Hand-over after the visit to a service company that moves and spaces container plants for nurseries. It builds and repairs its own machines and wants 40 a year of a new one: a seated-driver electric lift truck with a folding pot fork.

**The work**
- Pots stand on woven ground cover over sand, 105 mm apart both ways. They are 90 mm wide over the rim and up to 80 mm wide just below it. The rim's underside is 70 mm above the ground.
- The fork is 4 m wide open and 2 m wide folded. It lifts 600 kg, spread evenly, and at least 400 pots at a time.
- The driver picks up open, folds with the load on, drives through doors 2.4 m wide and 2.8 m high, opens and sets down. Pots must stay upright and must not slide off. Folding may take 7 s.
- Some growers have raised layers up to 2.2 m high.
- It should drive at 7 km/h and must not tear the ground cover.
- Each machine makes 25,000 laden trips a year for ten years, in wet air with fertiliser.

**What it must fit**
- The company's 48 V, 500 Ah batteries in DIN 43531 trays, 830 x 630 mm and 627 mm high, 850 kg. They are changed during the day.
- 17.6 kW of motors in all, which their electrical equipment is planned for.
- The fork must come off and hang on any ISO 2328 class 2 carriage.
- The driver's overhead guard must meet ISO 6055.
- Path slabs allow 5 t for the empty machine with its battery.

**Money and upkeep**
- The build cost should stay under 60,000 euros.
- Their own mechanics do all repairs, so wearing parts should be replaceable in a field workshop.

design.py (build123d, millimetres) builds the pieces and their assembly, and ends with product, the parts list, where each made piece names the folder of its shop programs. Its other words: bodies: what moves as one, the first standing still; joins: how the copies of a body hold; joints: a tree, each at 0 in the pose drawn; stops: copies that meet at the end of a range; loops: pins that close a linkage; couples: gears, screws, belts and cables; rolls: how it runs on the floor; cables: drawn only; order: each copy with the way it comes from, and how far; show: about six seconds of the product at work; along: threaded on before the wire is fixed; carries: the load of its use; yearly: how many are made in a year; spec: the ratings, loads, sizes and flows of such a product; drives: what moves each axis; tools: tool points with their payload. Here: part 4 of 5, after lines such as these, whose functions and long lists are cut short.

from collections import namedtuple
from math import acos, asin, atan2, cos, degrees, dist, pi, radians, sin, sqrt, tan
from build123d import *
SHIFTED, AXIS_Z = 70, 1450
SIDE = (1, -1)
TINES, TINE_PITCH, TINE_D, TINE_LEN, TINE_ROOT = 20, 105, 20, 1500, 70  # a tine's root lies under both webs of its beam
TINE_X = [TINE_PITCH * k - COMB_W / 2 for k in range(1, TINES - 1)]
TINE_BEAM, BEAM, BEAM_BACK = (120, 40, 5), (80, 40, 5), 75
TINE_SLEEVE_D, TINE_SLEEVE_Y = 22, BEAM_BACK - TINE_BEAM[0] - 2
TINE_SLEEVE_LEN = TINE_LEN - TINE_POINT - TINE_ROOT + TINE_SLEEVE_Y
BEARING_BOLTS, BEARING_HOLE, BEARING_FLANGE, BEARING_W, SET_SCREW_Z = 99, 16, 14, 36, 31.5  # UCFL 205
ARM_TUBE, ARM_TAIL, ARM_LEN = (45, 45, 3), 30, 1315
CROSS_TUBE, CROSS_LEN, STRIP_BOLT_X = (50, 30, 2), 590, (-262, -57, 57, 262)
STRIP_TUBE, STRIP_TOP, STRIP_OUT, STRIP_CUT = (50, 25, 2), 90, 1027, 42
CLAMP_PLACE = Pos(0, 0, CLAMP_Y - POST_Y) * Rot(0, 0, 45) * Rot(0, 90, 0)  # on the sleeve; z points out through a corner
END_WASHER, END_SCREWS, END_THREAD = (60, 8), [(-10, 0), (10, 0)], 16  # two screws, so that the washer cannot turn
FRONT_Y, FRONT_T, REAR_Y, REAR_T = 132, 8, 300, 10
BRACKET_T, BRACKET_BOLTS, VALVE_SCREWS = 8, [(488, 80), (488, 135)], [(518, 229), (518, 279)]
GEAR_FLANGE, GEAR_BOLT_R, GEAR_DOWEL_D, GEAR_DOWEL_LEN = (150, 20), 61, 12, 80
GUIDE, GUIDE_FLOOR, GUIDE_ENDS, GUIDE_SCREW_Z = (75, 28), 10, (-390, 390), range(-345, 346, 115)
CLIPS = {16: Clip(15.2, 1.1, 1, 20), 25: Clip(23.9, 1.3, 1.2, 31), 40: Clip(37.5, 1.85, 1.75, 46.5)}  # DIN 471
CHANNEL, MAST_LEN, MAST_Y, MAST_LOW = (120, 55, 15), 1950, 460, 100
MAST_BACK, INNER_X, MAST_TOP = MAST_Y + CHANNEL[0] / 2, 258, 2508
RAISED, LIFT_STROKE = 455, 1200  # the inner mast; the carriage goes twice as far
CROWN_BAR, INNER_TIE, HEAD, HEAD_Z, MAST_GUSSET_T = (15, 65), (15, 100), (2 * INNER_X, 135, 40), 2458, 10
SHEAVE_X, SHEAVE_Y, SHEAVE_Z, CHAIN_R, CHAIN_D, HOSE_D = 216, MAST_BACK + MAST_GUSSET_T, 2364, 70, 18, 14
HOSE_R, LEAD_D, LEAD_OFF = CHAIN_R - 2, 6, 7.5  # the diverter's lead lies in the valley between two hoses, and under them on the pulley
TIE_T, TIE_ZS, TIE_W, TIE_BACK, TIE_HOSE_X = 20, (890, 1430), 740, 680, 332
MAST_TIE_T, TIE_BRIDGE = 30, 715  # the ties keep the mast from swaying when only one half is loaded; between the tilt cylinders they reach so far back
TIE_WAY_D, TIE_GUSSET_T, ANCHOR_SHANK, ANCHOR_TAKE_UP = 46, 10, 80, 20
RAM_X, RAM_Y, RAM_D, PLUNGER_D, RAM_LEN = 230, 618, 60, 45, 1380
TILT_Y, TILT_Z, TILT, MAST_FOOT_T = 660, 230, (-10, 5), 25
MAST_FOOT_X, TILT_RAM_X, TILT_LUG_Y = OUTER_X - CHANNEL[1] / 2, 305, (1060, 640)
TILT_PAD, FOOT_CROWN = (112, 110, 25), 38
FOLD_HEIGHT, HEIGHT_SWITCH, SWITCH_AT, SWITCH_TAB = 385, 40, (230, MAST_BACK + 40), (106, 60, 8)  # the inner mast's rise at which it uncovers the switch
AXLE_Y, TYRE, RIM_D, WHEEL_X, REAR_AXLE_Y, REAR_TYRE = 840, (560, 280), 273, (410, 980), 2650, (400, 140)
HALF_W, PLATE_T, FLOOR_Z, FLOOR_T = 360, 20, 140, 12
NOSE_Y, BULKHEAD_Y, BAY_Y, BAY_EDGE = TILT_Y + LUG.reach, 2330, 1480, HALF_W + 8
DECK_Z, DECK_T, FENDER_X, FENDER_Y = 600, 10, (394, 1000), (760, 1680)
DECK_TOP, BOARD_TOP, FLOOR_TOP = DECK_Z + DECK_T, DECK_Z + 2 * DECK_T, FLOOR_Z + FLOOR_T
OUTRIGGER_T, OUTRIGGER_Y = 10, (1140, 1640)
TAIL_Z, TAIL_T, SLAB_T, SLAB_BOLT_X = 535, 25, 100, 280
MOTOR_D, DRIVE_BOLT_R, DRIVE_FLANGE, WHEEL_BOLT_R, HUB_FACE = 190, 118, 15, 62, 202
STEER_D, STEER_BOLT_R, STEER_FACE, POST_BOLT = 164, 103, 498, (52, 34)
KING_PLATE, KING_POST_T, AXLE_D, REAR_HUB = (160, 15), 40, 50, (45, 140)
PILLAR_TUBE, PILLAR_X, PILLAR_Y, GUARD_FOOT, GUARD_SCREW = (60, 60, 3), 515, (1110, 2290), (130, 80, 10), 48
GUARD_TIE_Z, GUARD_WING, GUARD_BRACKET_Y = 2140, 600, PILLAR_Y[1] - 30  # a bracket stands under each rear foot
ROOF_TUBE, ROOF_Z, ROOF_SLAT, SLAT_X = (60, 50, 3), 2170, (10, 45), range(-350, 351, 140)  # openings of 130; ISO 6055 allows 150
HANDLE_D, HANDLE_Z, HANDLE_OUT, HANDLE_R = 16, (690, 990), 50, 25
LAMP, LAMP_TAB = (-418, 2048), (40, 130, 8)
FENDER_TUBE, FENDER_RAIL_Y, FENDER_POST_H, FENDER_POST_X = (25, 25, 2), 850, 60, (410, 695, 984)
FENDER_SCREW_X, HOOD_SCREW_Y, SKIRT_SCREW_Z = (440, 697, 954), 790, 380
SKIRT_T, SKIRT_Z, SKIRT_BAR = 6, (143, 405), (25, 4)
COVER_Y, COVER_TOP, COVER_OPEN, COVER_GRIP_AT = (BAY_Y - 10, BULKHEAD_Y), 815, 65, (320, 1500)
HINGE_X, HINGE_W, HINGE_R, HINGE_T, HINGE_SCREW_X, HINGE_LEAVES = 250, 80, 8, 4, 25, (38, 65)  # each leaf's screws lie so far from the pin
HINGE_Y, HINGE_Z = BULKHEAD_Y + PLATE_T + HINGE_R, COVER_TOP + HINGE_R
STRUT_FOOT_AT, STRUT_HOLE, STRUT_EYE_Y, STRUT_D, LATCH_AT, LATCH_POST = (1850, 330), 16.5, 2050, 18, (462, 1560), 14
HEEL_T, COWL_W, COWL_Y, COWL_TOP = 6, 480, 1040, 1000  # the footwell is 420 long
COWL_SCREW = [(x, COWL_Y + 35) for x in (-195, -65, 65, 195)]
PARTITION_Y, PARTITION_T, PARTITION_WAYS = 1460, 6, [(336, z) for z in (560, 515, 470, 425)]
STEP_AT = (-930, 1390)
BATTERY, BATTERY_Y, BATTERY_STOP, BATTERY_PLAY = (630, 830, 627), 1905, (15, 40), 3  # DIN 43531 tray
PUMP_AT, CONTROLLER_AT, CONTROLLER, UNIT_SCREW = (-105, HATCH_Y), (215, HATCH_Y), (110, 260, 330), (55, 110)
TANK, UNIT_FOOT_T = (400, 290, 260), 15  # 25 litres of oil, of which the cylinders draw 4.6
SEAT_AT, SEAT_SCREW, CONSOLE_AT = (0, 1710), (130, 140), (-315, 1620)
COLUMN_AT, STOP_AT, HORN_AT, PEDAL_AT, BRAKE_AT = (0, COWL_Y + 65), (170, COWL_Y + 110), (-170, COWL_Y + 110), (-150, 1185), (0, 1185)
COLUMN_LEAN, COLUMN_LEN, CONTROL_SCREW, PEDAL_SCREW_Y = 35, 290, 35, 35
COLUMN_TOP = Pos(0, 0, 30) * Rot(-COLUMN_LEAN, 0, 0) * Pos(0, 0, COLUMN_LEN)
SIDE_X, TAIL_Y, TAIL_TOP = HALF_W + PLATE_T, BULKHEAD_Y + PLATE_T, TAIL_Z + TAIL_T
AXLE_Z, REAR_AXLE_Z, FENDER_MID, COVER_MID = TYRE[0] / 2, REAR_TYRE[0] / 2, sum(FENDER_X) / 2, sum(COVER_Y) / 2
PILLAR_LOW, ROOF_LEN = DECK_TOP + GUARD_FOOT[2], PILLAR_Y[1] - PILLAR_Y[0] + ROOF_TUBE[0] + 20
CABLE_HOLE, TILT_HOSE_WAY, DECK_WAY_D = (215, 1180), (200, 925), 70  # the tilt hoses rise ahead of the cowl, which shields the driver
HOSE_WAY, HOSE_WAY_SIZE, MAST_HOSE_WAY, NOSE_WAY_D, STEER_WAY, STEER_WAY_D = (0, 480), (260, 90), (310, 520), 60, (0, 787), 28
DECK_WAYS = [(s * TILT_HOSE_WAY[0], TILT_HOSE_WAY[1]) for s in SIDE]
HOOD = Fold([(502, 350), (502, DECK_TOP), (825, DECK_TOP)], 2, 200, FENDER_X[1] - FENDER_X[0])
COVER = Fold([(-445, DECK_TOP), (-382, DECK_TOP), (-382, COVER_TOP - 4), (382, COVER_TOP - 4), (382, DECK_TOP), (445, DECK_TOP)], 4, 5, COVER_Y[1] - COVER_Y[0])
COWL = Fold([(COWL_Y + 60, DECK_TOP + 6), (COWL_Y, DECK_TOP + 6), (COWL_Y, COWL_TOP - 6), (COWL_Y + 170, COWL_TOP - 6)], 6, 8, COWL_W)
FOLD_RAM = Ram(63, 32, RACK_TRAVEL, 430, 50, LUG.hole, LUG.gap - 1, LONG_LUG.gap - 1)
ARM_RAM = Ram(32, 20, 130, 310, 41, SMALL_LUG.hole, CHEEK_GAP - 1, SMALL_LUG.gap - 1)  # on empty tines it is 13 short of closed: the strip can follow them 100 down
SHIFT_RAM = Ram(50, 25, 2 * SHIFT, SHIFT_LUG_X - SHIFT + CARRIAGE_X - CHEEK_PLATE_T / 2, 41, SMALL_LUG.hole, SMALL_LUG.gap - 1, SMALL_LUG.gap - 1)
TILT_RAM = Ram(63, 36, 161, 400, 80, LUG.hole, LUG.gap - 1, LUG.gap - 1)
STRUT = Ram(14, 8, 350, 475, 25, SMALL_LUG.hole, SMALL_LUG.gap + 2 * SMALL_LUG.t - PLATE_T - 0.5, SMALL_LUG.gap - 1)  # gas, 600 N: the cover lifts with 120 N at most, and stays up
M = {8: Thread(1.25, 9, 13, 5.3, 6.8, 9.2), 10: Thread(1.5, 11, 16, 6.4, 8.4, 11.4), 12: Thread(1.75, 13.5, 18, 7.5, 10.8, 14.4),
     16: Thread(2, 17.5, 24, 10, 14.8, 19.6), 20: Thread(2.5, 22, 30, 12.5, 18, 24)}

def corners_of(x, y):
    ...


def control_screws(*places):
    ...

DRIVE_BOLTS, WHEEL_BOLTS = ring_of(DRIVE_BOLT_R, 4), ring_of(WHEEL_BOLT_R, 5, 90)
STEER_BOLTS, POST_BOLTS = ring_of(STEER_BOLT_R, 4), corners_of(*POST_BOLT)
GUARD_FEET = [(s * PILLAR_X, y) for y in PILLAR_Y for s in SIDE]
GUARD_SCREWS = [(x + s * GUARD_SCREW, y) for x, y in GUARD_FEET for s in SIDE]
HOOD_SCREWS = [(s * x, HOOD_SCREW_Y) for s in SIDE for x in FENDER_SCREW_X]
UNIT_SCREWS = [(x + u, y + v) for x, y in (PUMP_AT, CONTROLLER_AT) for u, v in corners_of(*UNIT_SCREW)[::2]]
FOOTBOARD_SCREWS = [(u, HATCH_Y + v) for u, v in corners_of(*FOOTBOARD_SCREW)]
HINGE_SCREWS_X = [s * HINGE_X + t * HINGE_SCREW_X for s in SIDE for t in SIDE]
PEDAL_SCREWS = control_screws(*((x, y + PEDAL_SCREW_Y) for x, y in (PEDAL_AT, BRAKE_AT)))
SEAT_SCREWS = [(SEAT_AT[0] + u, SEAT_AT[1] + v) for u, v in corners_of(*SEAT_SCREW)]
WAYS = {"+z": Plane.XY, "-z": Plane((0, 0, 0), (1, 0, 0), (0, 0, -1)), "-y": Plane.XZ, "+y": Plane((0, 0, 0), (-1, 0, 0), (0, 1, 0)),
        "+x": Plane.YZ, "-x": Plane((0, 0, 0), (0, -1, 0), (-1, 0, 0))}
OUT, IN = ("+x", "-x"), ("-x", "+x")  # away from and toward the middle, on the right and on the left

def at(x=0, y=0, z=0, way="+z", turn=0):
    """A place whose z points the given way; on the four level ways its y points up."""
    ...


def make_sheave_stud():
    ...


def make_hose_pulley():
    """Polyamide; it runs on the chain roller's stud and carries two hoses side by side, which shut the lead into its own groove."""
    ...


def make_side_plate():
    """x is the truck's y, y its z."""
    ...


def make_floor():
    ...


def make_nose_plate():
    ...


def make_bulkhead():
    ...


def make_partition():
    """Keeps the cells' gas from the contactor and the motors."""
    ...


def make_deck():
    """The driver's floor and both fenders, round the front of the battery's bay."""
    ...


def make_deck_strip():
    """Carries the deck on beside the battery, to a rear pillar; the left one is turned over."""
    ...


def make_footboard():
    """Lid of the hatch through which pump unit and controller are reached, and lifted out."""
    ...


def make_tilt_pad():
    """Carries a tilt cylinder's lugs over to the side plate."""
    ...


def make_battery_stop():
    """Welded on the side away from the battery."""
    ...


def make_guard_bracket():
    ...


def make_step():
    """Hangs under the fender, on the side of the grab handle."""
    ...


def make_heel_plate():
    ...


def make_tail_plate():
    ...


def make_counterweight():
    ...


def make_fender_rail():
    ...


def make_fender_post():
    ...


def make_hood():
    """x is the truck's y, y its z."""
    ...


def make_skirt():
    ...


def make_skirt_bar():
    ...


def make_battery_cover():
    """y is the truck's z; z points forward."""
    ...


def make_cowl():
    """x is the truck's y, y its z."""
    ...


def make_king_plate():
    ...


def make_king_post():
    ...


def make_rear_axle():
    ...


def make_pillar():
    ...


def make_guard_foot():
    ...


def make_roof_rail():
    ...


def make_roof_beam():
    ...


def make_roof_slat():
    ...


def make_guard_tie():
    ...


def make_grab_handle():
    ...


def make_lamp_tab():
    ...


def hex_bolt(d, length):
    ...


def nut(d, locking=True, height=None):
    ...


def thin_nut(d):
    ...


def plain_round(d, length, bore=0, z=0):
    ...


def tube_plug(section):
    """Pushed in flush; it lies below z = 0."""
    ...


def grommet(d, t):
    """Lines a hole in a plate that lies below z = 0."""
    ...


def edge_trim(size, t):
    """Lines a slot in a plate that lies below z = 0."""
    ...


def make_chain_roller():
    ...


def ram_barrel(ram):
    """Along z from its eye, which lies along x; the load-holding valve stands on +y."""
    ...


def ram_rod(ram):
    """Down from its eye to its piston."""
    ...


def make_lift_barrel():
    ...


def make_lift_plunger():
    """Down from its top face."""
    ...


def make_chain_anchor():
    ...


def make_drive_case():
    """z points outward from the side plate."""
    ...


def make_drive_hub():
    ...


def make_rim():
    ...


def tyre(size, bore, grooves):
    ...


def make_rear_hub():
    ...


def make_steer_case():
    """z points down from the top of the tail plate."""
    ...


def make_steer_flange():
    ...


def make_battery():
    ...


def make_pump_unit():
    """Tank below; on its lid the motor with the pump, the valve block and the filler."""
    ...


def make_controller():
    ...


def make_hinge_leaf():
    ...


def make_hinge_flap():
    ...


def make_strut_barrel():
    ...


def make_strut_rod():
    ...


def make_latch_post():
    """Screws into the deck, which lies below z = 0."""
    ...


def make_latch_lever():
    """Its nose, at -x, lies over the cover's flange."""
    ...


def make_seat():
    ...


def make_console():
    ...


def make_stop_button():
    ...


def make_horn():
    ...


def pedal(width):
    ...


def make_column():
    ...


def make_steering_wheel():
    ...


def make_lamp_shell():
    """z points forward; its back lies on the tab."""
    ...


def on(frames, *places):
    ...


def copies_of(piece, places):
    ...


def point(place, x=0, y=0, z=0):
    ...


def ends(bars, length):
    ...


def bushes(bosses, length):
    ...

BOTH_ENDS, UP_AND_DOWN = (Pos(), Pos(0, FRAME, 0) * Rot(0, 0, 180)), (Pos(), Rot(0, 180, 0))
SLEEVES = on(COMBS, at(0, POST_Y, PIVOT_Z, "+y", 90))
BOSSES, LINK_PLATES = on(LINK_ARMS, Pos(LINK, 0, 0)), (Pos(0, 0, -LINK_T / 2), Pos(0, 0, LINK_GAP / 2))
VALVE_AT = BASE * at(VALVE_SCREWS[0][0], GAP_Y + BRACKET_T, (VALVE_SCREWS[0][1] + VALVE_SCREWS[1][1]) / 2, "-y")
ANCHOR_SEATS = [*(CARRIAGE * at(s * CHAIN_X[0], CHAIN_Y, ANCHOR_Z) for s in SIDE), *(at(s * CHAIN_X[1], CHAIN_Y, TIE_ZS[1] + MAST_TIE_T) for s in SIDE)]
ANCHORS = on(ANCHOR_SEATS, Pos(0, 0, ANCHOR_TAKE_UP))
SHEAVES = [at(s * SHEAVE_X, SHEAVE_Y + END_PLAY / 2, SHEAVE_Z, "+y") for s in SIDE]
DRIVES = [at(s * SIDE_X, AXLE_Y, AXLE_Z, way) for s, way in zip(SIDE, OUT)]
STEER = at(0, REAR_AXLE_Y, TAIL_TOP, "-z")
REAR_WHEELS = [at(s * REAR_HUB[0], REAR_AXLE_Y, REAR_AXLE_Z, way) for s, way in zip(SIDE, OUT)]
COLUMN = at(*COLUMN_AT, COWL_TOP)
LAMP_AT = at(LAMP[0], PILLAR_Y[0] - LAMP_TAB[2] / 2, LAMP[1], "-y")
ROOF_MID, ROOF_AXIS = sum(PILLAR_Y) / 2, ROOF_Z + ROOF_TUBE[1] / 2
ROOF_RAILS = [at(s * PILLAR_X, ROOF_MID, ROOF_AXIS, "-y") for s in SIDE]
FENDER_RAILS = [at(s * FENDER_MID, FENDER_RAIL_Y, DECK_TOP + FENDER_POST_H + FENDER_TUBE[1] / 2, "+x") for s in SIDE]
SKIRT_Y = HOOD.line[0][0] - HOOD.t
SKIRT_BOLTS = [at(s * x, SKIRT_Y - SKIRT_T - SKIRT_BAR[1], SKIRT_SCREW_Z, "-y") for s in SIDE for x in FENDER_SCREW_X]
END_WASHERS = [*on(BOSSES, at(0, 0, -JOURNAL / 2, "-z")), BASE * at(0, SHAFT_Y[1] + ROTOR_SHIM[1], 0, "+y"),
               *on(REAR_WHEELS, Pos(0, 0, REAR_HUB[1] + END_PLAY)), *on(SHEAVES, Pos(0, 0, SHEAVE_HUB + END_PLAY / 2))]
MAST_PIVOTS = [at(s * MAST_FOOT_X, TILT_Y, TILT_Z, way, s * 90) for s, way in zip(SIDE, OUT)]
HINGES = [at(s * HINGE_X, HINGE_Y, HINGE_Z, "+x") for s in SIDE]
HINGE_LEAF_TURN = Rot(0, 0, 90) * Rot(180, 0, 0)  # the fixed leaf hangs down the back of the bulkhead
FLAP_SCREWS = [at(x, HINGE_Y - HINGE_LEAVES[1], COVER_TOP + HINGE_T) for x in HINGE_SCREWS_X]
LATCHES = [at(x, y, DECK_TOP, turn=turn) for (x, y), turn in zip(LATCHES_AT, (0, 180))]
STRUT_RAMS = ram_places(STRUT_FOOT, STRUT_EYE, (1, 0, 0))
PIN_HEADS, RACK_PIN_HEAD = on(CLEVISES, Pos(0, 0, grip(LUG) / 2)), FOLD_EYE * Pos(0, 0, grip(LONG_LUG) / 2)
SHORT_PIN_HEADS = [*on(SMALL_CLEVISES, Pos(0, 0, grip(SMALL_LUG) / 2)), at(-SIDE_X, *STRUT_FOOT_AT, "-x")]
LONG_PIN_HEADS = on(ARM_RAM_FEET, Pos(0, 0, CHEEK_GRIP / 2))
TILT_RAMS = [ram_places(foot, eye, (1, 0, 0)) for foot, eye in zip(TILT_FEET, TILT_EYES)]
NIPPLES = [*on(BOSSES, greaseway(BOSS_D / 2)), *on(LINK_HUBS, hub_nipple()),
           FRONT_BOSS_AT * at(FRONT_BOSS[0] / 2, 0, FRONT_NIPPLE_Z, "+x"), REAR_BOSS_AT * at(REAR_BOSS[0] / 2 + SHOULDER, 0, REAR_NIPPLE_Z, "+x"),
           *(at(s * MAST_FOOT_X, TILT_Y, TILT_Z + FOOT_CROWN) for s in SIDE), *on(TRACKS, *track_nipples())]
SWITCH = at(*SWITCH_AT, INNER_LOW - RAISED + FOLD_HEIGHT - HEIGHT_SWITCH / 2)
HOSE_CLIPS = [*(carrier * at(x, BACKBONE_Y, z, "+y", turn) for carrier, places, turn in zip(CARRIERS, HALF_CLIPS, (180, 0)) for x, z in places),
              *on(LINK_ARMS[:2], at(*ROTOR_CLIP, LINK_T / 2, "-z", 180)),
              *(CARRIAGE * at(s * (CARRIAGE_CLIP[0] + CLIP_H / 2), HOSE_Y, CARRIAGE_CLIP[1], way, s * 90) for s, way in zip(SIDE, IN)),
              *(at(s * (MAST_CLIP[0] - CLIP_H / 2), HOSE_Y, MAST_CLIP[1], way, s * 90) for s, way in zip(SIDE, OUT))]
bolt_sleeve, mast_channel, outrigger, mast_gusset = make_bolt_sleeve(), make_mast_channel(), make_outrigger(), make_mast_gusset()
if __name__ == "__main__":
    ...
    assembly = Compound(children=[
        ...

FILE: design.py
        *copies_of(hex_bolt(8, 20), on([SWITCH], *(at(x, y, -SWITCH_TAB[2], "-z") for x, y in END_SCREWS))),  # Switch screw
        *copies_of(make_sheave_stud(), [at(s * SHEAVE_X, MAST_BACK, SHEAVE_Z, "+y") for s in SIDE]),  # Sheave stud
        *copies_of(make_chain_roller(), SHEAVES),  # Chain roller
        *copies_of(make_hose_pulley(), SHEAVES),  # Hose pulley
        *copies_of(make_chain_anchor(), ANCHORS),  # Chain anchor
        *copies_of(thin_nut(16), ANCHOR_SEATS),  # Anchor lock nut
        *copies_of(nut(16), on(ANCHOR_SEATS[:2], at(0, 0, -TIE_T, "-z")) + on(ANCHOR_SEATS[2:], at(0, 0, -MAST_TIE_T, "-z"))),  # Anchor nut
        *copies_of(make_lift_barrel(), [at(s * RAM_X, RAM_Y, MAST_LOW + TIE_T) for s in SIDE]),  # Lift barrel
        *copies_of(make_lift_plunger(), [at(s * RAM_X, RAM_Y, HEAD_Z) for s in SIDE]),  # Lift plunger
        *copies_of(hex_bolt(16, 40), [at(s * RAM_X, RAM_Y, MAST_LOW, "-z") for s in SIDE]),  # Barrel screw
        *copies_of(hex_bolt(16, 60), [at(s * RAM_X, RAM_Y, HEAD_Z + HEAD[2]) for s in SIDE]),  # Plunger screw
        *copies_of(ram_barrel(TILT_RAM), [ram[0] for ram in TILT_RAMS]),  # Tilt barrel
        *copies_of(ram_rod(TILT_RAM), [ram[1] for ram in TILT_RAMS]),  # Tilt rod
        # Chassis
        at(0, 0, FLOOR_Z) * make_floor(),  # Floor-1
        *copies_of(make_side_plate(), [at(x, 0, 0, "+x") for x in (HALF_W, -SIDE_X)]),  # Side plate
        at(0, NOSE_Y, 0, "+y") * make_nose_plate(),  # Nose plate-1
        at(0, BULKHEAD_Y, 0, "+y") * make_bulkhead(),  # Bulkhead-1
        at(0, PARTITION_Y + PARTITION_T, 0, "-y") * make_partition(),  # Partition-1
        *copies_of(grommet(STEER_WAY_D, PARTITION_T), [at(x, PARTITION_Y, z, "-y") for x, z in PARTITION_WAYS]),  # Partition grommet
        at(0, 0, DECK_Z) * make_deck(),  # Deck-1
        *copies_of(make_deck_strip(), [at(0, 0, DECK_Z), at(0, 0, DECK_TOP) * UP_AND_DOWN[1]]),  # Deck strip
        at(0, 0, TAIL_Z) * make_tail_plate(),  # Tail plate-1
        *[place * outrigger for y in OUTRIGGER_Y for place in (at(SIDE_X, y + OUTRIGGER_T, DECK_Z, "-y"), at(-SIDE_X, y, DECK_Z, "+y"))],  # Outrigger
        *copies_of(make_guard_bracket(), [at(SIDE_X, GUARD_BRACKET_Y + OUTRIGGER_T, DECK_Z, "-y"), at(-SIDE_X, GUARD_BRACKET_Y, DECK_Z, "+y")]),  # Guard bracket
        at(*STEP_AT, DECK_Z, "+x") * make_step(),  # Step-1
        *copies_of(make_tilt_pad(), [at(s * (SIDE_X - TILT_PAD[0] / 2), TILT_LUG_Y[0], DECK_TOP) for s in SIDE]),  # Tilt pad
        *copies_of(make_battery_stop(), [at(0, BATTERY_Y, FLOOR_TOP + BATTERY_STOP[1] / 2, turn=turn) * at(0, -(size + BATTERY_STOP[0]) / 2 - BATTERY_PLAY, 0, "+x")
                                         for turn, size in ((0, BATTERY[1]), (90, BATTERY[0]), (-90, BATTERY[0]))]),  # Battery stop
        at(0, 0, DECK_TOP) * make_footboard(),  # Footboard-1
        *copies_of(hex_bolt(8, 20), [at(x, y, BOARD_TOP) for x, y in FOOTBOARD_SCREWS]),  # Footboard screw
        at(0, COVER_Y[0] + 2, DECK_TOP, "+y") * make_heel_plate(),  # Heel plate-1
        *copies_of(make_fender_post(), [at(s * x, FENDER_RAIL_Y, DECK_TOP + FENDER_POST_H / 2) for s in SIDE for x in FENDER_POST_X]),  # Fender post
        *copies_of(make_fender_rail(), FENDER_RAILS),  # Fender rail
        *copies_of(tube_plug(FENDER_TUBE), ends(FENDER_RAILS, HOOD.width)),  # Fender plug
        *copies_of(grommet(DECK_WAY_D, DECK_T), [*(at(x, y, DECK_TOP) for x, y in DECK_WAYS), at(*CABLE_HOLE, BOARD_TOP)]),  # Deck grommet
        *copies_of(grommet(NOSE_WAY_D, PLATE_T), [at(s * MAST_HOSE_WAY[0], NOSE_Y, MAST_HOSE_WAY[1], "-y") for s in SIDE]),  # Nose grommet
        at(HOSE_WAY[0], NOSE_Y, HOSE_WAY[1], "-y") * edge_trim(HOSE_WAY_SIZE, PLATE_T),  # Nose trim-1
        at(STEER_WAY[0], TAIL_Y, STEER_WAY[1], "+y") * grommet(STEER_WAY_D, PLATE_T),  # Bulkhead grommet-1
        *copies_of(make_hood(), [at(s * FENDER_MID, 0, 0, "+x") for s in SIDE]),  # Hood
        *copies_of(hex_bolt(10, 12), [at(x, y, DECK_TOP + HOOD.t) for x, y in HOOD_SCREWS]),  # Hood screw
        *copies_of(make_skirt(), [at(s * FENDER_MID, SKIRT_Y, 0, "-y") for s in SIDE]),  # Skirt
        *copies_of(make_skirt_bar(), [at(s * FENDER_MID, SKIRT_Y - SKIRT_T, SKIRT_SCREW_Z, "-y") for s in SIDE]),  # Skirt bar
        *copies_of(hex_bolt(8, 25), SKIRT_BOLTS),  # Skirt bolt
        *copies_of(nut(8), on(SKIRT_BOLTS, at(0, 0, -SKIRT_BAR[1] - SKIRT_T - HOOD.t, "-z"))),  # Skirt nut
        *copies_of(make_counterweight(), [at(0, 0, TAIL_TOP + k * SLAB_T) for k in range(2)]),  # Counterweight
        *copies_of(hex_bolt(20, 220), [at(s * SLAB_BOLT_X, REAR_AXLE_Y, TAIL_TOP + 2 * SLAB_T) for s in SIDE]),  # Counterweight bolt
        # Wheels and steering
        *copies_of(make_drive_case(), DRIVES),  # Drive case
        *copies_of(make_drive_hub(), DRIVES),  # Drive hub
        *copies_of(hex_bolt(16, 35), on(DRIVES, *(at(u, v, DRIVE_FLANGE) for u, v in DRIVE_BOLTS))),  # Drive screw
        *copies_of(make_rim(), DRIVES),  # Rim
        *copies_of(tyre(TYRE, RIM_D, 4), on(DRIVES, at(0, 0, WHEEL_X[0] - SIDE_X), at(0, 0, WHEEL_X[1] - TYRE[1] - SIDE_X))),  # Tyre
        *copies_of(hex_bolt(16, 30), on(DRIVES, *(at(u, v, HUB_FACE + 10) for u, v in WHEEL_BOLTS))),  # Wheel bolt
        STEER * make_steer_case(),  # Steer case-1
        STEER * make_steer_flange(),  # Steer flange-1
        *copies_of(hex_bolt(12, 35), [STEER * at(u, v, -DRIVE_FLANGE, "-z") for u, v in STEER_BOLTS]),  # Steer screw
        at(0, REAR_AXLE_Y, STEER_FACE - KING_PLATE[1]) * make_king_plate(),  # King plate-1
        at(-KING_POST_T / 2, REAR_AXLE_Y, REAR_AXLE_Z, "+x") * make_king_post(),  # King post-1
        at(0, REAR_AXLE_Y, REAR_AXLE_Z, "+x") * make_rear_axle(),  # Rear axle-1

        *copies_of(hex_bolt(12, 35), [at(u, REAR_AXLE_Y + v, STEER_FACE - KING_PLATE[1], "-z") for u, v in POST_BOLTS]),  # King screw
        *copies_of(make_rear_hub(), REAR_WHEELS),  # Rear hub
        *copies_of(tyre(REAR_TYRE, 240, 2), REAR_WHEELS),  # Rear tyre
        # Guard
        *copies_of(make_guard_foot(), [at(x, y, DECK_TOP) for x, y in GUARD_FEET]),  # Guard foot
        *copies_of(make_pillar(), [at(x, y, PILLAR_LOW) for x, y in GUARD_FEET]),  # Pillar
        *copies_of(make_roof_rail(), ROOF_RAILS),  # Roof rail
        *copies_of(tube_plug(ROOF_TUBE), ends(ROOF_RAILS, ROOF_LEN)),  # Roof plug
        *copies_of(make_roof_beam(), [at(0, y, ROOF_AXIS, "+x") for y in PILLAR_Y]),  # Roof beam
        *copies_of(make_roof_slat(), [at(x, ROOF_MID, ROOF_AXIS, "-y") for x in SLAT_X]),  # Roof slat
        at(0, PILLAR_Y[1], GUARD_TIE_Z, "+x") * make_guard_tie(),  # Guard tie-1
        *copies_of(hex_bolt(10, 20), [at(x, y, PILLAR_LOW) for x, y in GUARD_SCREWS]),  # Guard screw
        *copies_of(make_grab_handle(), [at(HANDLE_D - PILLAR_X, PILLAR_Y[0] - PILLAR_TUBE[1] / 2, HANDLE_Z[0], "-x"), at(*COVER_GRIP_AT, COVER_TOP, "-x", 90)]),  # Grab handle
        LAMP_AT * Pos(0, 0, -LAMP_TAB[2]) * make_lamp_tab(),  # Lamp tab-1
        LAMP_AT * make_lamp_shell(),  # Lamp shell-1
        LAMP_AT * plain_round(84, 6, z=44),  # Lamp lens-1
        LAMP_AT * at(0, 0, -LAMP_TAB[2], "-z") * hex_bolt(8, 20),  # Lamp screw-1
        # Supply and controls
        at(0, BATTERY_Y, FLOOR_TOP) * make_battery(),  # Battery-1
        at(*PUMP_AT, FLOOR_TOP) * make_pump_unit(),  # Pump unit-1
        at(*CONTROLLER_AT, FLOOR_TOP) * make_controller(),  # Controller-1
        *copies_of(hex_bolt(10, 25), [at(x, y, FLOOR_Z, "-z") for x, y in UNIT_SCREWS]),  # Unit screw
        at(0, COVER_MID, 0, "-y") * make_battery_cover(),  # Battery cover-1
        *copies_of(make_hinge_leaf(), on(HINGES, HINGE_LEAF_TURN)),  # Hinge leaf
        *copies_of(make_hinge_flap(), HINGES),  # Hinge flap
        *copies_of(hex_bolt(8, 20), [at(x, TAIL_Y + HINGE_T, HINGE_Z - HINGE_LEAVES[0], "+y") for x in HINGE_SCREWS_X] + FLAP_SCREWS),  # Cover screw
        *copies_of(nut(8), on(FLAP_SCREWS, at(0, 0, -HINGE_T - COVER.t, "-z"))),  # Cover nut
        STRUT_RAMS[0] * make_strut_barrel(),  # Strut barrel-1
        STRUT_RAMS[1] * make_strut_rod(),  # Strut rod-1
        *copies_of(make_latch_post(), LATCHES),  # Latch post
        *copies_of(make_latch_lever(), LATCHES),  # Latch lever
        at(*SEAT_AT, COVER_TOP) * make_seat(),  # Seat-1
        at(*CONSOLE_AT, COVER_TOP) * make_console(),  # Console-1
        *copies_of(hex_bolt(8, 16), [at(x, y, COVER_TOP - COVER.t, "-z") for x, y in SEAT_SCREWS + control_screws(CONSOLE_AT)]),  # Seat screw
        at(0, 0, 0, "+x") * make_cowl(),  # Cowl-1
        *copies_of(hex_bolt(10, 16), [at(x, y, DECK_TOP + COWL.t) for x, y in COWL_SCREW]),  # Cowl screw
        COLUMN * make_column(),  # Steering column-1
        COLUMN * COLUMN_TOP * make_steering_wheel(),  # Steering wheel-1
        at(*STOP_AT, COWL_TOP) * make_stop_button(),  # Stop button-1
        at(*HORN_AT, COWL_TOP) * make_horn(),  # Horn-1
        *copies_of(hex_bolt(8, 16), [at(x, y, COWL_TOP - COWL.t, "-z") for x, y in control_screws(COLUMN_AT, STOP_AT, HORN_AT)]),  # Dash screw
        at(*PEDAL_AT, BOARD_TOP) * pedal(60),  # Pedal-1
        at(*BRAKE_AT, BOARD_TOP) * pedal(120),  # Brake pedal-1
        *copies_of(hex_bolt(10, 20), [at(x, y, BOARD_TOP + 10) for x, y in PEDAL_SCREWS]),  # Pedal screw
    ])


# ======== Pieces

S355, S235, ALLOY, BRONZE = "structural steel S355", "mild steel S235", "alloy steel 42CrMo4", "phosphor bronze"  # 42CrMo4 comes quenched and tempered
ORANGE, BROWN, GREY, BLACK, ZINC = "#e2783a paint", "#5b3220 paint", "#30353b paint", "#1e1f21 paint", "zinc steel"
COMB_PIECES = ("tine beam", "beam", "top rail", "upright", "brace", "gusset", "comb hook", "comb pad", "bolt sleeve")


def made(material, finish, *names, folder=None):
    return {name: {"folder": folder or name.lower().replace(" ", "_"), "material": material, "finish": finish} for name in names}


def standard(size, *names):
    return {name: {"bought": size} for name in names}


def bought(unit, finish, grams, material="steel", threads=()):
    return {"bought": unit, "finish": finish, "material": material, "grams": grams, **({"threads": list(threads)} if threads else {})}


def thread(d, place, depth, male=False, pitch=None):
    """From a place down its z."""
    return {"male": male, "d": d, "pitch": pitch or M[d].pitch, "from": point(place), "to": point(place, 0, 0, -depth)}


def cylinder(name, ram, valve, barrel_grams, rod_grams):
    unit = f"double-acting hydraulic cylinder {ram.bore}/{ram.rod} x {ram.stroke:.0f}, 160 bar, with {valve}"
    return {f"{name} barrel": bought(unit, BLACK, barrel_grams), f"{name} rod": bought(unit, "chrome", rod_grams)}


CONTROL_THREADS = [thread(8, at(s * CONTROL_SCREW, 0, 0, "-z"), 16) for s in SIDE]
UNIT_THREADS = [thread(10, at(x, y, 0, "-z"), UNIT_FOOT_T + 3) for x, y in corners_of(*UNIT_SCREW)[::2]]
FLANGE_BEARING, LIFT_RAM = "flange ball bearing unit UCFL 205", f"single-acting hydraulic lift cylinder {PLUNGER_D} x {LIFT_STROKE}, 160 bar, with hose-burst valve"
WHEEL_DRIVE = "wheel gear motor 48 V 4.5 kW with planetary reducer 28:1, hydraulic multi-disc service brake 1400 N m, spring parking brake and encoder"
STEER_DRIVE = "steering gear motor 48 V 600 W with planetary reducer 300:1, brake and angle encoder"
FRONT_WHEEL, REAR_WHEEL = "twin turf wheel 560 x 570", "wheel 400 x 140 with sealed ball bearings, bore 40"
STEERING, WORK_LAMP = "steering column with wheel, horn button and angle sensor", "LED work lamp 48 V 18 W"
COVER_HINGE, COVER_LATCH, GAS_STRUT = "bolt-on steel hinge 80 x 4", "turn latch with detent, stud M10", f"gas strut {STRUT.rod}/{STRUT_D} x {STRUT.stroke}, 600 N"

PIECES = {
    **{f"{half} {name}": {"folder": name.replace(" ", "_"), "material": S355, "finish": paint} for half, paint in (("Upper", ORANGE), ("Lower", BROWN)) for name in COMB_PIECES},
    **made(ALLOY, BROWN, "Tine", "Edge tine"),
    **made(S355, BROWN, "Stirrup", "Edge stirrup", "Spigot", "Saddle"),
    **made(S355, ZINC, "Cheek", "Cheek foot", "Cheek ear", "Cheek tie", "Arm", "Arm shaft", "Sleeve", "Post", "Crosspiece", "Cross spacer", "Arm lug", "End washer", "Pivot washer"),
    **made(S355, "#2b2c2e paint", "Strip tube", "Strip web", "Strip spacer"),
    **made(S355, GREY, "Carrier plate", "Carrier lever", "Carrier spine", "Rotor", "Rotor shaft", "Rotor hub", "Levelling link", "Link web", "Link boss", "Link hub", "Front plate",
           "Rear plate", "Guide rib", "Hook rib", "Base rib", "Front boss", "Rear boss", "Upper hook", "Lower hook", "Centre key", "Valve bracket", "Pin keeper"),
    **made(ALLOY, GREY, "Short pin", "Long pin", "Link pin", "Pinion"),  # journals and teeth are masked, and run in grease
    **made(ALLOY, BLACK, "Rack"),
    **made(ALLOY, ZINC, "Clevis pin", "Rack pin", "Short clevis pin", "Long clevis pin"),
    **made(BRONZE, "bronze", "Bush", "Rotor bush", "Rear bush", "Mast bush"),
    **made("PA6", "#d8d5c8 plastic", "Rotor pad"),
    **made("PA6", "black plastic", "Rack guide", "Slide liner", "Hose pulley", "Thrust pad"),
    **made(S355, BLACK, "Lug", "Long lug", "Shift lug", "Shift foot lug", "Shift track", "Shift plate", "Bearing bar", "Lower bar", "Switch tab", "Carriage cheek", "Anchor bar", "Anchor plate",
           "Roller stud", "Sheave stud", "Mast crown", "Inner tie", "Mast head", "Mast gusset", "Mast tie", "Tie gusset", "Clip bar", "Tilt pad", "Mast sill", "Mast foot",
           "King plate", "King post", "Rear axle", "Guard foot", "Pillar", "Roof rail", "Roof beam", "Roof slat", "Guard tie"),
    **made(S355, BLACK, "Inner channel", "Outer channel", folder="mast_channel"),
    **made(S235, BLACK, "Floor", "Side plate", "Nose plate", "Bulkhead", "Deck", "Deck strip", "Tail plate", "Outrigger", "Heel plate", "Fender post", "Fender rail", "Skirt bar",
           "Counterweight", "Footboard", "Partition", "Guard bracket", "Step", "Battery stop", "Lamp tab", "Battery cover", "Cowl"),
    **made(S235, "white paint", "Hood"),
    **made(S235, "#d9b23a paint", "Grab handle"),
    **made("rubber EPDM", "black rubber", "Skirt"),
    **standard("ISO4017 M8x16", "Seat screw", "Dash screw"),
    **standard("ISO4017 M8x20", "Lamp screw", "Keeper screw", "Switch screw", "Footboard screw", "Cover screw"),
    **standard("ISO4017 M8x25", "Skirt bolt"),
    **standard("ISO4017 M8x35", "Tee screw"),
    **standard("ISO4017 M8x70", "Strip bolt"),
    **standard("ISO4017 M10x12", "Hood screw"),
    **standard("ISO4017 M10x16", "Cowl screw"),
    **standard("ISO4017 M10x20", "Valve screw", "Guard screw", "Pedal screw"),
    **standard("ISO4017 M10x25", "Unit screw", "Foot screw"),
    **standard("ISO4017 M10x40", "Hook screw"),
    **standard("ISO4017 M10x65", "Pad screw"),
    **standard("ISO4017 M12x30", "Clamp screw"),
    **standard("ISO4017 M12x35", "Bracket bolt", "Steer screw", "King screw"),
    **standard("ISO4017 M12x45", "Bearing bolt"),
    **standard("ISO4017 M12x80", "Gear screw"),
    **standard("ISO4017 M16x30", "Wheel bolt"),
    **standard("ISO4017 M16x35", "Drive screw"),  # class 10.9; the others are 8.8, and all are zinc plated
    **standard("ISO4017 M16x40", "Anchor screw", "Barrel screw"),
    **standard("ISO4017 M16x60", "Plunger screw"),
    **standard("ISO4017 M16x110", "Comb bolt"),
    **standard("ISO4017 M20x220", "Counterweight bolt"),  # ISO 4014 in this length
    **standard("ISO10642 M8x20", "Guide screw", "End screw"),
    **standard("ISO4026 M6x6", "Set screw"),
    **standard("ISO7040 M8", "Strip nut", "Skirt nut", "Clip nut", "Cover nut"),
    **standard("ISO7040 M10", "Pad nut"),
    **standard("ISO7040 M12", "Stud nut", "Bearing nut", "Bracket nut"),
    **standard("ISO7040 M16", "Comb nut", "Anchor nut"),
    **standard("ISO4035 M12", "Clamp lock nut"),
    **standard("ISO4035 M16", "Anchor lock nut"),
    **standard("ISO7089 M10", "Foot washer"),
    **standard("ISO7089 M12", "Stud washer", "Bearing washer", "Gear washer"),
    **standard("ISO7089 M16", "Comb washer"),
    "Clamp nut": bought("bare hexagon nut M12, for welding", ZINC, 15, threads=[thread(12, at(z=M[12].nut), M[12].nut)]),  # galvanised with the post, then tapped clean
    "Weld stud": bought("weld stud ISO 13918 M12 x 30, stainless", "stainless steel", 27, "stainless steel 304", [thread(12, at(z=30), 27, male=True)]),
    "Clip stud": bought("weld stud ISO 13918 M8 x 16, stainless", "stainless steel", 6, "stainless steel 304", [thread(8, at(z=16), 14, male=True)]),
    **{name: {**bought(f"circlip DIN 471 {d} x {CLIPS[d].t}", "blackened steel", grams, "spring steel"), "flexible": True}
       for name, d, grams in (("Small circlip", 16, 1), ("Circlip", 25, 2), ("Roller circlip", 40, 6))},
    **{f"{name} plug": bought(f"ribbed tube plug {tube[0]} x {tube[1]}", "black plastic", tube[0] * tube[1] // 200 + 2, "LDPE")
       for name, tube in (("Tine beam", TINE_BEAM), ("Beam", BEAM), ("Arm", ARM_TUBE), ("Cross", CROSS_TUBE), ("Strip", STRIP_TUBE), ("Fender", FENDER_TUBE), ("Roof", ROOF_TUBE))},
    **{f"{name} grommet": bought(f"split rubber grommet {d}", "black rubber", d // 3, "rubber")
       for name, d in (("Deck", DECK_WAY_D), ("Rib", DECK_WAY_D), ("Nose", NOSE_WAY_D), ("Tie", TIE_WAY_D), ("Bulkhead", STEER_WAY_D), ("Partition", STEER_WAY_D))},
    **{f"{name} trim": bought(f"rubber edge trim for {t} mm plate, cut to length", "black rubber", 4 * t, "rubber") for name, t in (("Slot", FRONT_T), ("Nose", PLATE_T))},
    "Hose clip": bought(f"rubber-lined clip for two hoses {HOSE_D} and a lead {LEAD_D}, hole M8", "black rubber", 25),
    "Roller shim": bought("shim ring DIN 988 40 x 50 x 1", "steel", 5),
    "Tine sleeve": bought(f"glue-lined shrink sleeve, {TINE_SLEEVE_D} outside on a bar of {TINE_D}, cut to {TINE_SLEEVE_LEN}", "black plastic", 82, "LDPE"),
    "Gear dowel": bought(f"hardened dowel pin ISO 8734 {GEAR_DOWEL_D} m6 x {GEAR_DOWEL_LEN}", "steel", 71),
    "Rotor shim": bought("shim ring DIN 988 35 x 45 x 1.5", "steel", 7),
    "Hose union": bought("weld-on elbow union 8L, 250 bar, with the hose's ferrule", ZINC, 190),
    "Height switch": bought("inductive proximity switch 40 x 40, range 30 mm, 12 V, normally closed", "black plastic", 130, "PA6", [thread(8, at(x, y, 0, "-z"), 14) for x, y in END_SCREWS]),
    "Liner dowel": bought("ribbed nylon dowel 10 x 34", "white plastic", 3, "PA6"),  # the tracks also shut them in
    "Grease nipple": bought("grease nipple DIN 71412 A M8", ZINC, 4, threads=[thread(8, at(), 5.5, male=True)]),
    "Bearing housing": bought(FLANGE_BEARING, "#4f8478 paint", 440, "cast iron"),
    "Bearing insert": bought(FLANGE_BEARING, "steel", 200, threads=[thread(6, at(0, 19, SET_SCREW_Z, "+y"), 6.5, pitch=1)]),
    "Mast roller": bought("sealed mast roller 89.4 x 35.5, bore 40", "steel", 1300),  # one piece, though its outer ring rolls in the channel
    "Chain roller": bought("flanged leaf chain roller 122 x 26 with sealed bearing, bore 40", "blackened steel", 2300),  # one piece, though its inner ring stands still
    "Chain anchor": bought("leaf chain anchor bolt M16", "blackened steel", 345, threads=[thread(16, at(z=-5), ANCHOR_SHANK - 5, male=True)]),
    **cylinder("Fold", FOLD_RAM, "dual counterbalance valve, end switch and screwed rod eye", 6100, 3100),
    **cylinder("Retainer", ARM_RAM, "hose-burst valve and throttles", 2600, 600),
    **cylinder("Shift", SHIFT_RAM, "dual pilot check valve and ball-joint eyes", 4200, 1500),
    **cylinder("Tilt", TILT_RAM, "dual counterbalance valve", 5200, 3100),
    "Lift barrel": bought(LIFT_RAM, BLACK, 10500, threads=[thread(16, at(way="-z"), 30)]),
    "Lift plunger": bought(LIFT_RAM, "chrome", 14000, threads=[thread(16, at(), 30)]),
    "Diverter valve": bought("6/2 solenoid diverter valve G3/8, coil 12 V 30 W", BLACK, 3200, threads=[thread(10, at(0, z - VALVE_AT.position.Z + AXIS_Z), 18) for _, z in VALVE_SCREWS]),
    "Tee block": bought("twin hydraulic tee block G1/4, 250 bar", BLACK, 520),
    "Drive case": bought(WHEEL_DRIVE, "#55585c paint", 44000),
    "Drive hub": bought(WHEEL_DRIVE, "steel", 6500, threads=[thread(16, at(u, v, HUB_FACE), 20) for u, v in WHEEL_BOLTS]),
    "Steer case": bought(STEER_DRIVE, "#55585c paint", 21000),
    "Steer flange": bought(STEER_DRIVE, "steel", 6000, threads=[thread(12, at(u, v, TAIL_TOP - STEER_FACE), 20) for u, v in POST_BOLTS]),
    "Rim": bought(FRONT_WHEEL, "#55585c paint", 22000),
    "Tyre": bought(FRONT_WHEEL, "black rubber", 17000, "rubber"),
    "Rear hub": bought(REAR_WHEEL, "#55585c paint", 7000),  # one piece with its bearings
    "Rear tyre": bought(REAR_WHEEL, "black rubber", 12000, "rubber"),
    "Battery": bought("lead traction battery 48 V 500 Ah in a DIN 43531 tray, with 355 A fuse and plug DIN 43589 320 A", "#55585c paint", 850000),
    "Pump unit": bought("hydraulic power unit 48 V 8 kW, 160 bar, 20 l/min, with 30 l tank, filter, relief valve, pressure sensor and four proportional spools, one with float",
                        "#55585c paint", 76000, threads=UNIT_THREADS),
    "Controller": bought("truck controller 48 V with main contactor, four inverters (traction 2 x 300 A), valve outputs and 12 V converter", "aluminium", 13000, "aluminium", UNIT_THREADS),
    "Seat": bought("driver's seat with seat switch, hip restraints and lap belt", "black plastic", 14000, "foam",
                   [thread(8, at(x, y, 0, "-z"), 16) for x, y in corners_of(*SEAT_SCREW)]),
    "Console": bought("finger lever console 12 V, four levers, a diverter button, direction switch and key", "black plastic", 1500, "ABS", CONTROL_THREADS),
    "Stop button": bought("emergency stop button 48 V 6 A in its box", "red plastic", 250, "ABS", CONTROL_THREADS),
    "Horn": bought("horn 48 V 1 A, 105 dB", "black plastic", 300, "ABS", CONTROL_THREADS),
    "Hinge leaf": bought(COVER_HINGE, ZINC, 190),
    "Hinge flap": bought(COVER_HINGE, ZINC, 240),
    "Strut barrel": bought(GAS_STRUT, BLACK, 380),
    "Strut rod": bought(GAS_STRUT, "chrome", 230),
    "Latch post": bought(COVER_LATCH, ZINC, 55, threads=[thread(10, at(), DECK_T, male=True)]),
    "Latch lever": bought(COVER_LATCH, ZINC, 330),
    "Brake pedal": bought("brake pedal with master cylinder, reservoir and switch", "black plastic", 1800),
    "Pedal": bought("drive pedal with Hall sensor 5 V", "black plastic", 700, "PA6"),
    "Steering column": bought(STEERING, "black plastic", 2500, threads=CONTROL_THREADS),
    "Steering wheel": bought(STEERING, "black plastic", 900, "PP"),
    "Lamp shell": bought(WORK_LAMP, "black plastic", 450, "aluminium", [thread(8, at(way="-z"), 14)]),
    "Lamp lens": bought(WORK_LAMP, "white plastic", 40, "PC"),
}


# ======== Order of assembly; the bodies and the joins are gathered from it
# Each job is painted or galvanised after its last weld. Welds are MAG; studs are drawn-arc welded.

BODIES, JOINS = {"chassis": []}, []


def c(name, first=1, last=None):
    return [f"{name}-{n}" for n in range(first, (last or first) + 1)]


class Job:
    """What is put together on one bench."""

    def __init__(self, name, body, first):
        self.name, self.body, self.steps = name, body, []
        self.put(first)

    def put(self, copies, way=None, travel=200, to=(), join="weld", body=None):
        """way: a word of WAYS, a vector or a list of moves. Each copy is joined to all of 'to', or, if that is a tuple of lists, to its own of each list."""
        step = {"put": copies}
        if isinstance(way, list):
            step["path"] = way
        elif way is not None:
            step.update({"from": list(WAYS[way].z_dir if isinstance(way, str) else way), "travel": travel})
        self.steps.append(step)
        for k, copy in enumerate(copies):
            if not copy.startswith("@"):
                BODIES.setdefault(body[k] if isinstance(body, list) else body or self.body, []).append(copy)
                JOINS.extend([copy, other[k] if isinstance(to, tuple) else other, join] for other in to)

    def fit(self, job, way, travel=600):
        self.steps.append({"group": job.name, "steps": job.steps})
        self.put(["@" + job.name], way, travel)

    def pin(self, pin, clip, head, body=None, travel=100, clip_way=None):
        """A clevis pin and the circlip on its end."""
        self.put(pin, way_of(head), travel, body=body)
        self.put(clip, clip_way or way_of(head * at(way="-z")), 12, pin, "snap", body)

    def plugs(self, name, k, tube, ways=OUT):
        """One in each end of a tube."""
        for n, way in enumerate(ways, 2 * k + 1):
            self.put(c(name, n), way, 16, tube, "press")

    def cap(self, n, body=None):
        """An end washer and its screws."""
        washer = c("Pivot washer", n) if n <= len(BOSSES) else c("End washer", n - len(BOSSES))
        for copies in (washer, c("End screw", 2 * n - 1, 2 * n)):
            self.put(copies, way_of(END_WASHERS[n - 1]), 60, body=body)

    def studs(self, first, seats):
        """Welded on for hose clips."""
        for n, seat in enumerate(seats, first):
            self.put(c("Clip stud", n), way_of(HOSE_CLIPS[n - 1]), 30, [seat])

    def clips(self, first):
        """Two hose clips and their nuts."""
        for n in (first, first + 1):
            for name in ("Hose clip", "Clip nut"):
                self.put(c(name, n), way_of(HOSE_CLIPS[n - 1]), 30)

    def nipple(self, n, travel=30):
        self.put(c("Grease nipple", n), way_of(NIPPLES[n - 1]), travel)


def way_of(place):
    return tuple(round(v, 6) for v in place.z_axis.direction)


def comb_job(k):
    half, body = ("Upper", "Lower")[k], HALVES[k]
    tine_beam, beam, rail, pad = (c(f"{half} {name}") for name in ("tine beam", "beam", "top rail", "comb pad"))
    uprights = c(f"{half} upright", 1, 2)
    job = Job(f"{half.lower()} comb", body, tine_beam)
    for inner, edge in (("Tine", "Edge tine"), ("Stirrup", "Edge stirrup")):  # each is welded to the beam alone, the tines by their tails
        job.put(c(inner, len(TINE_X) * k + 1, len(TINE_X) * (k + 1)) + c(edge, 2 * k + 1, 2 * k + 2), "-z", to=tine_beam)
    job.put(beam, "+z", to=tine_beam)
    job.put(c(("Spigot", "Saddle")[k]), "+y", to=tine_beam)
    job.put(uprights + pad, "+z", to=beam)
    job.put(rail, "+z", to=uprights)
    job.put(c(f"{half} bolt sleeve", 1, 2), "-y", to=(uprights,))
    job.put(c(f"{half} gusset", 1, 4), "-y", to=([u for u in uprights for _ in SIDE], beam * 4))
    job.put(c(f"{half} brace", 1, 2), "-y", to=(uprights, beam * 2))
    job.put(c(f"{half} comb hook", 1, 2), "+y", to=rail)
    job.put(c("Weld stud", 2 * k + 1, 2 * k + 2), "-y", to=rail)
    job.put(c("Hose union", 2 * k + 1, 2 * k + 2), IN[k], 30, uprights[1 - k:2 - k])
    job.plugs("Tine beam plug", k, tine_beam)
    job.plugs("Beam plug", k, beam)
    sleeves, tines = (c(name, len(TINE_X) * k + 1, len(TINE_X) * (k + 1)) for name in ("Tine sleeve", "Tine"))
    job.put(sleeves, "-y", 1400, (tines,), "press")  # shrunk on after painting
    return job


def half_job(k):
    """A carrier with its comb."""
    backbone = c(("Carrier lever", "Carrier spine")[k])
    job = Job(HALVES[k], HALVES[k], backbone)
    job.put(c("Short pin", k + 1) + c("Long pin", k + 1), "+y", to=backbone)
    job.put(c("Carrier plate", k + 1), "-y", to=backbone)
    job.studs(2 * k + 1, c("Carrier plate", k + 1) * 2)
    job.clips(2 * k + 1)
    job.fit(comb_job(k), [[60, 0, 0], [0, 0, 27], [0, -300, 0]])  # it is hung on clear of the lever, then slid to its place
    for name, first, way in (("Comb washer", 0, "-y"), ("Comb bolt", 0, "-y"), ("Comb washer", 4, "+y"), ("Comb nut", 0, "+y")):
        job.put(c(name, first + 2 * k + 1, first + 2 * k + 2), way)
    return job


def retainer_job(k):
    one, two = (lambda name: c(name, k + 1)), (lambda name: c(name, 2 * k + 1, 2 * k + 2))
    half = ("upper", "lower")[k]
    arm = Job(f"{half} arm", ARMS[k], one("Arm"))
    arm.put(one("Arm shaft"), "+x", to=one("Arm"))
    arm.put(two("Arm lug"), "-z", to=one("Arm"))
    arm.put(one("Arm plug"), "+y", 16, one("Arm"), "press")
    for n, way in enumerate(OUT, 2 * k + 1):
        arm.put(c("Bearing housing", n) + c("Bearing insert", n), way, 80, body=[HALVES[k], ARMS[k]])
    arm.put(two("Set screw"), "+z", 30)
    strip = Job(f"{half} strip", ARMS[k], one("Strip tube"))
    strip.put(one("Strip web"), "+y", to=one("Strip tube"))
    strip.put(c("Strip spacer", 4 * k + 1, 4 * k + 4), "+z", to=one("Strip tube"))
    strip.put(one("Strip plug"), IN[k], 40, one("Strip tube"), "press")
    post = Job(f"{half} post", ARMS[k], one("Post"))
    post.put(one("Sleeve"), "+y", to=one("Post"))
    post.put(one("Crosspiece"), "-z", to=one("Post"))
    post.put(c("Cross spacer", 4 * k + 1, 4 * k + 4), "-z", to=one("Crosspiece"))
    post.put(one("Clamp nut"), way_of(SLEEVES[k] * CLAMP_PLACE), 40, to=one("Sleeve"))
    post.plugs("Cross plug", k, one("Crosspiece"))
    post.fit(strip, "-z", 200)
    post.put(c("Strip bolt", 4 * k + 1, 4 * k + 4), "+z", 100)
    post.put(c("Strip nut", 4 * k + 1, 4 * k + 4), "-z", 100)
    job = Job(f"{half} retainer", HALVES[k], one("Cheek foot"))
    job.put(two("Cheek"), "+z", to=one("Cheek foot"))
    job.put(one("Cheek tie"), "-y", to=two("Cheek"))
    job.put(one("Cheek ear"), "+y", to=two("Cheek"))
    job.fit(arm, "-y", 200)
    for n, out, inward in zip((4 * k + 1, 4 * k + 3), OUT, IN):
        job.put(c("Bearing bolt", n, n + 1), out, 60)
        for name in ("Bearing washer", "Bearing nut"):
            job.put(c(name, n, n + 1), inward, 25)
    job.put(one("Retainer barrel") + one("Retainer rod"), (0, -0.8, -0.6), 300, body=[f"{half} retainer barrel", f"{half} retainer rod"])
    job.pin(one("Long clevis pin"), c("Small circlip", len(SHORT_PIN_HEADS) + 1 + k), LONG_PIN_HEADS[k], travel=220)
    job.pin(one("Short clevis pin"), one("Small circlip"), SHORT_PIN_HEADS[k], ARMS[k])
    job.fit(post, "-y", 400)
    for name in ("Clamp lock nut", "Clamp screw"):
        job.put(one(name), way_of(SLEEVES[k] * CLAMP_PLACE), 40, body=ARMS[k])
    return job


def press_bushes(job, housings, first):
    """Two in each housing, from behind and from the front."""
    for n, way in ((first, "+y"), (first + 1, "-y")):
        job.put([f"Bush-{n + 2 * k}" for k in range(len(housings))], way, 60, (housings,), "press")


def time_pinion(job, n, hub):
    job.put(c("Pinion", n), "+y")
    for name in ("Gear washer", "Gear screw"):
        job.put(c(name, 4 * n - 3, 4 * n), "+y", 100)
    job.put(c("Gear dowel", 2 * n - 1, 2 * n), "+y", 100, hub, "press")


def link_job(k):
    rear, front, hub, boss, webs = c("Levelling link", 2 * k + 1), c("Levelling link", 2 * k + 2), c("Link hub", k + 1), c("Link boss", k + 3), c("Link web", 2 * k + 5, 2 * k + 6)
    job = Job(LEVELLERS[k], LEVELLERS[k], rear)
    job.put(hub + boss, "+y", to=rear)
    job.put(webs, "-y", to=rear + boss)
    job.put(front, "-y", to=hub + boss + webs)
    press_bushes(job, boss, 5 + 2 * k)
    press_bushes(job, hub, 9 + 2 * k)
    job.nipple(k + 3)
    job.nipple(k + 5)
    time_pinion(job, k + 1, hub)
    return job


def rotor_job():
    rear, front, rounds, webs = c("Rotor"), c("Rotor", 2), c("Rotor shaft") + c("Link boss", 1, 2), c("Link web", 1, 4)
    job = Job("rotor", "rotor", rear)
    job.put(rounds, "+y", to=rear)
    for k in range(2):
        job.put(webs[2 * k:2 * k + 2], "-y", to=rear + c("Rotor shaft") + c("Link boss", k + 1))
    job.put(front, "-y", to=rounds + webs)
    job.put(c("Clip bar", 1, 2), "-y", to=front)
    job.studs(5, c("Clip bar", 1, 2))
    press_bushes(job, c("Link boss", 1, 2), 1)
    job.nipple(1)
    job.nipple(2)
    job.clips(5)
    for name, way in (("Rotor pad", "+z"), ("Pad screw", "-y"), ("Pad nut", "+y")):
        job.put(c(name, 1, 2), way, 100)
    job.put(c("Tee block"), "+y", 60)
    job.put(c("Tee screw", 1, 2), "+y", 60)
    return job


def fork_job():
    rear, front, rib, ribs = c("Rear plate"), c("Front plate"), c("Guide rib"), c("Base rib", 1, 2) + c("Hook rib", 1, 2)
    job = Job("fork", "shifter", rear)
    job.put(c("Upper hook", 1, 2) + c("Centre key"), "+y", to=rear)
    job.put(c("Rear boss") + rib + ribs, "-y", to=rear)
    job.put(c("Lug", 13, 14), "+x", 100, to=rib)
    job.put(front, "-y", to=rib + ribs)
    job.put(c("Front boss"), "-y", to=front)
    job.put(c("Rear bush"), "+y", 60, c("Rear boss"), "press")
    job.put(c("Rotor bush"), "-y", 60, c("Front boss"), "press")
    job.nipple(7)
    job.nipple(8)
    job.put(c("Slot trim"), "+y", 30)
    job.put(c("Rib grommet", 1, 2), "+x", 30)
    job.put(c("Rack guide"), "-z", 900)
    job.put(c("Guide screw", 1, len(GUIDE_SCREW_Z)), "-x", 40)
    rack = Job("rack", "rack", c("Rack"))
    rack.put(c("Long lug", 1, 2), "+x", to=c("Rack"))
    job.fit(rack, "-z", 1200)
    for k in range(2):
        job.fit(link_job(k), [[-130, 0, 0], [0, 0, SIDE[k] * 900]])
        job.put(c("Link pin", k + 1), "-y")
        job.put(c("Pin keeper", k + 1), "+y", 60)
        job.put(c("Keeper screw", 3 * k + 1, 3 * k + 3), "+y", 60)
    pinion = Job("rotor pinion", "rotor", c("Rotor hub"))
    time_pinion(pinion, 3, c("Rotor hub"))
    job.fit(pinion, [[-260, 0, 0], [0, 0, 600]])
    job.fit(rotor_job(), "-y", 300)
    job.put(c("Rotor shim"), "+y", 30, body="rotor")
    job.cap(5, "rotor")
    job.put(c("Fold barrel") + c("Fold rod"), [[75, 0, 0], [0, 0, -900]], body=["shifter", "rack"])
    job.pin(c("Clevis pin", 7), c("Circlip", 7), PIN_HEADS[6])
    job.pin(c("Rack pin"), c("Circlip", 8), RACK_PIN_HEAD, "rack")
    for copies, way in ((c("Valve bracket"), "+x"), (c("Bracket bolt", 1, 2), "-y"), (c("Bracket nut", 1, 2), "+y"), (c("Diverter valve"), "+y"), (c("Valve screw", 1, 2), "-y")):
        job.put(copies, way, 100 if way != "-y" else 40)
    for k in (1, 0):
        job.fit(half_job(k), "-y", 300)
        job.cap(1 + k, HALVES[k])
        job.cap(3 + k, HALVES[k])
        job.fit(retainer_job(k), "-y", 1700)
        for name, way in (("Stud washer", "-y"), ("Stud nut", "-y"), ("Foot washer", "+z"), ("Foot screw", "+z")):
            job.put(c(name, 2 * k + 1, 2 * k + 2), way, 60, body=HALVES[k])
    return job

def rollers(job, first, carriers):
    for k, way in enumerate(OUT):
        job.put(c("Roller stud", first + 2 * k, first + 2 * k + 1), way, to=carriers[k:k + 1])
    for k, way in enumerate(OUT):
        studs, shims, wheels, rings = (c(name, first + 2 * k, first + 2 * k + 1) for name in ("Roller stud", "Roller shim", "Mast roller", "Roller circlip"))
        job.put(shims, way, 60)
        job.put(wheels, way, 60)
        job.put(rings, way, 20, (studs,), "snap")
        job.put(c("Thrust pad", first + 2 * k, first + 2 * k + 1), way, 20, (studs,), "press")


def anchors(job, first):
    """Their nuts take up the chains' stretch and share the load between them."""
    for name, way in (("Anchor lock nut", "+z"), ("Chain anchor", "+z"), ("Anchor nut", "-z")):
        job.put(c(name, first, first + 1), way, 80)


def carriage_job():
    cheeks = c("Carriage cheek", 1, 2)
    job = Job("carriage", "carriage", c("Anchor bar"))
    job.put(cheeks, "-y", to=c("Anchor bar"))
    job.put(c("Shift foot lug", 1, 2), "-y", to=cheeks[1:])
    bars = c("Bearing bar") + c("Lower bar")
    job.put(bars, "-y", to=cheeks)
    rollers(job, 1, cheeks)
    for k, way in enumerate(("+z", "-z")):
        job.put(c("Slide liner", k + 1), way)
        job.put(c("Liner dowel", 4 * k + 1, 4 * k + 4), "-y", 60, bars[k:k + 1], "press")
    frame = Job("shift frame", "shifter", c("Shift plate"))
    frame.put(c("Shift lug", 1, 2), "+y", to=c("Shift plate"))
    for k, way in enumerate(("+z", "-z")):
        frame.put(c("Shift track", k + 1), way, to=c("Shift plate"))
    for n in range(11, 15):
        frame.nipple(n)
    job.put(c("Shift barrel") + c("Shift rod"), "-y", body=["carriage", "shifter"])
    job.put(c("Short clevis pin", 4), [[0, 0, 49], [0, -150, 0]])
    job.put(c("Small circlip", 4), "-z", 12, c("Short clevis pin", 4), "snap")
    job.fit(frame, "+x", 1000)
    job.pin(c("Short clevis pin", 3), c("Small circlip", 3), SHORT_PIN_HEADS[2], "shifter", 60)
    return job


def mast_job():
    channels = c("Inner channel", 1, 2)
    inner = Job("inner mast", "inner mast", c("Mast head"))
    inner.put(channels, "-y", to=c("Mast head"))
    inner.put(c("Mast crown"), "-y", to=channels)
    inner.put(c("Inner tie"), "+y", to=channels)
    inner.put(c("Mast gusset", 1, 2), "+y", to=(channels, c("Mast head") * 2))
    for k in range(2):
        inner.put(c("Sheave stud", k + 1), "+y", to=c("Mast gusset", k + 1))
    rollers(inner, 5, channels)
    for k in range(2):
        for name in ROLLS:
            inner.put(c(name, k + 1), "+y", body=f"{HANDS[k]} {name.lower()}")
        inner.cap(8 + k)
    inner.fit(carriage_job(), "-z", 1300)
    plate = Job("anchor plate", "carriage", c("Anchor plate"))
    plate.put(c("Clip bar", 3, 4), "+z", to=c("Anchor plate"))
    plate.studs(7, c("Clip bar", 3, 4))
    anchors(plate, 1)
    plate.clips(7)
    inner.fit(plate, "+y", 250)
    inner.put(c("Anchor screw", 1, 2), "+z", 120, body="carriage")
    channels = c("Outer channel", 1, 2)
    job = Job("mast", "outer mast", c("Mast sill"))
    job.put(channels, "-y", to=c("Mast sill"))
    job.put(c("Mast tie", 1, 2), "+y", to=channels)
    job.put(c("Mast foot", 1, 2), "+y", 300, (channels, c("Mast sill") * 2))
    job.put(c("Tie gusset", 1, 2), "+y", 300, (channels, c("Mast tie") * 2))
    job.put(c("Lug", 9, 12), "+z", to=c("Mast tie"))
    job.put(c("Clip bar", 5, 6), "+y", to=(channels,))
    job.put(c("Switch tab"), "+y", to=channels[:1])
    job.studs(9, c("Clip bar", 5, 6))
    for n, place in enumerate(bushes(MAST_PIVOTS, MAST_FOOT_T)):
        job.put(c("Mast bush", n + 1), way_of(place * at(way="-z")), 40, c("Mast foot", n // 2 + 1), "press")
    job.nipple(9)
    job.nipple(10)
    job.put(c("Tie grommet", 1, 4), "+z", 40)
    anchors(job, 3)
    job.clips(9)
    job.put(c("Height switch"), "+z", 60)
    job.put(c("Switch screw", 1, 2), "-z", 40)
    for k in range(2):
        job.put(c("Lift barrel", k + 1) + c("Lift plunger", k + 1), "+z", 2000, body=["outer mast", "inner mast"])
    job.put(c("Barrel screw", 1, 2), "-z", 80)
    job.fit(inner, "+z", 2000)
    job.put(c("Plunger screw", 1, 2), "+z", 80, body="inner mast")
    return job


def guard_job():
    feet, pillars, rails, beams = c("Guard foot", 1, 4), c("Pillar", 1, 4), c("Roof rail", 1, 2), c("Roof beam", 1, 2)
    job = Job("guard", "chassis", beams[:1])
    job.put(c("Roof slat", 1, len(SLAT_X)) + rails, "+y", to=beams[:1])
    job.put(beams[1:], "+y", to=rails + c("Roof slat", 1, len(SLAT_X)))
    job.put(c("Lamp tab"), "-z", to=beams[:1])
    job.put(pillars, "-z", to=(rails * 2,))
    job.put(c("Guard tie"), "+y", to=pillars[2:])
    job.put(feet, "-z", to=(pillars,))
    job.put(c("Grab handle"), "-y", to=pillars[1:2])
    for k in range(2):
        job.plugs("Roof plug", k, rails[k:k + 1], ("-y", "+y"))
    job.put(c("Lamp shell") + c("Lamp lens"), "-y")
    job.put(c("Lamp screw"), "+y", 60)
    return job


def cover_job():
    cover = c("Battery cover")
    job = Job("cover", "cover", cover)
    job.put(c("Shift lug", 3, 4), "-z", to=cover)
    job.put(c("Grab handle", 2), "+z", to=cover)
    job.put(c("Seat") + c("Console"), "+z")
    job.put(c("Seat screw", 1, 6), "-z", 60)
    for k in range(2):
        job.put(c("Hinge leaf", k + 1) + c("Hinge flap", k + 1), "+z", body=["chassis", "cover"])
    job.put(c("Cover screw", 5, 8), "+z", 60)
    job.put(c("Cover nut", 1, 4), "-z", 60)
    job.put(c("Strut barrel") + c("Strut rod"), "-z", body=["cover strut barrel", "cover strut rod"])
    job.pin(c("Short clevis pin", 5), c("Small circlip", 5), SHORT_PIN_HEADS[4], clip_way=[[-7, 0, 0], [0, 0, -200]])
    return job
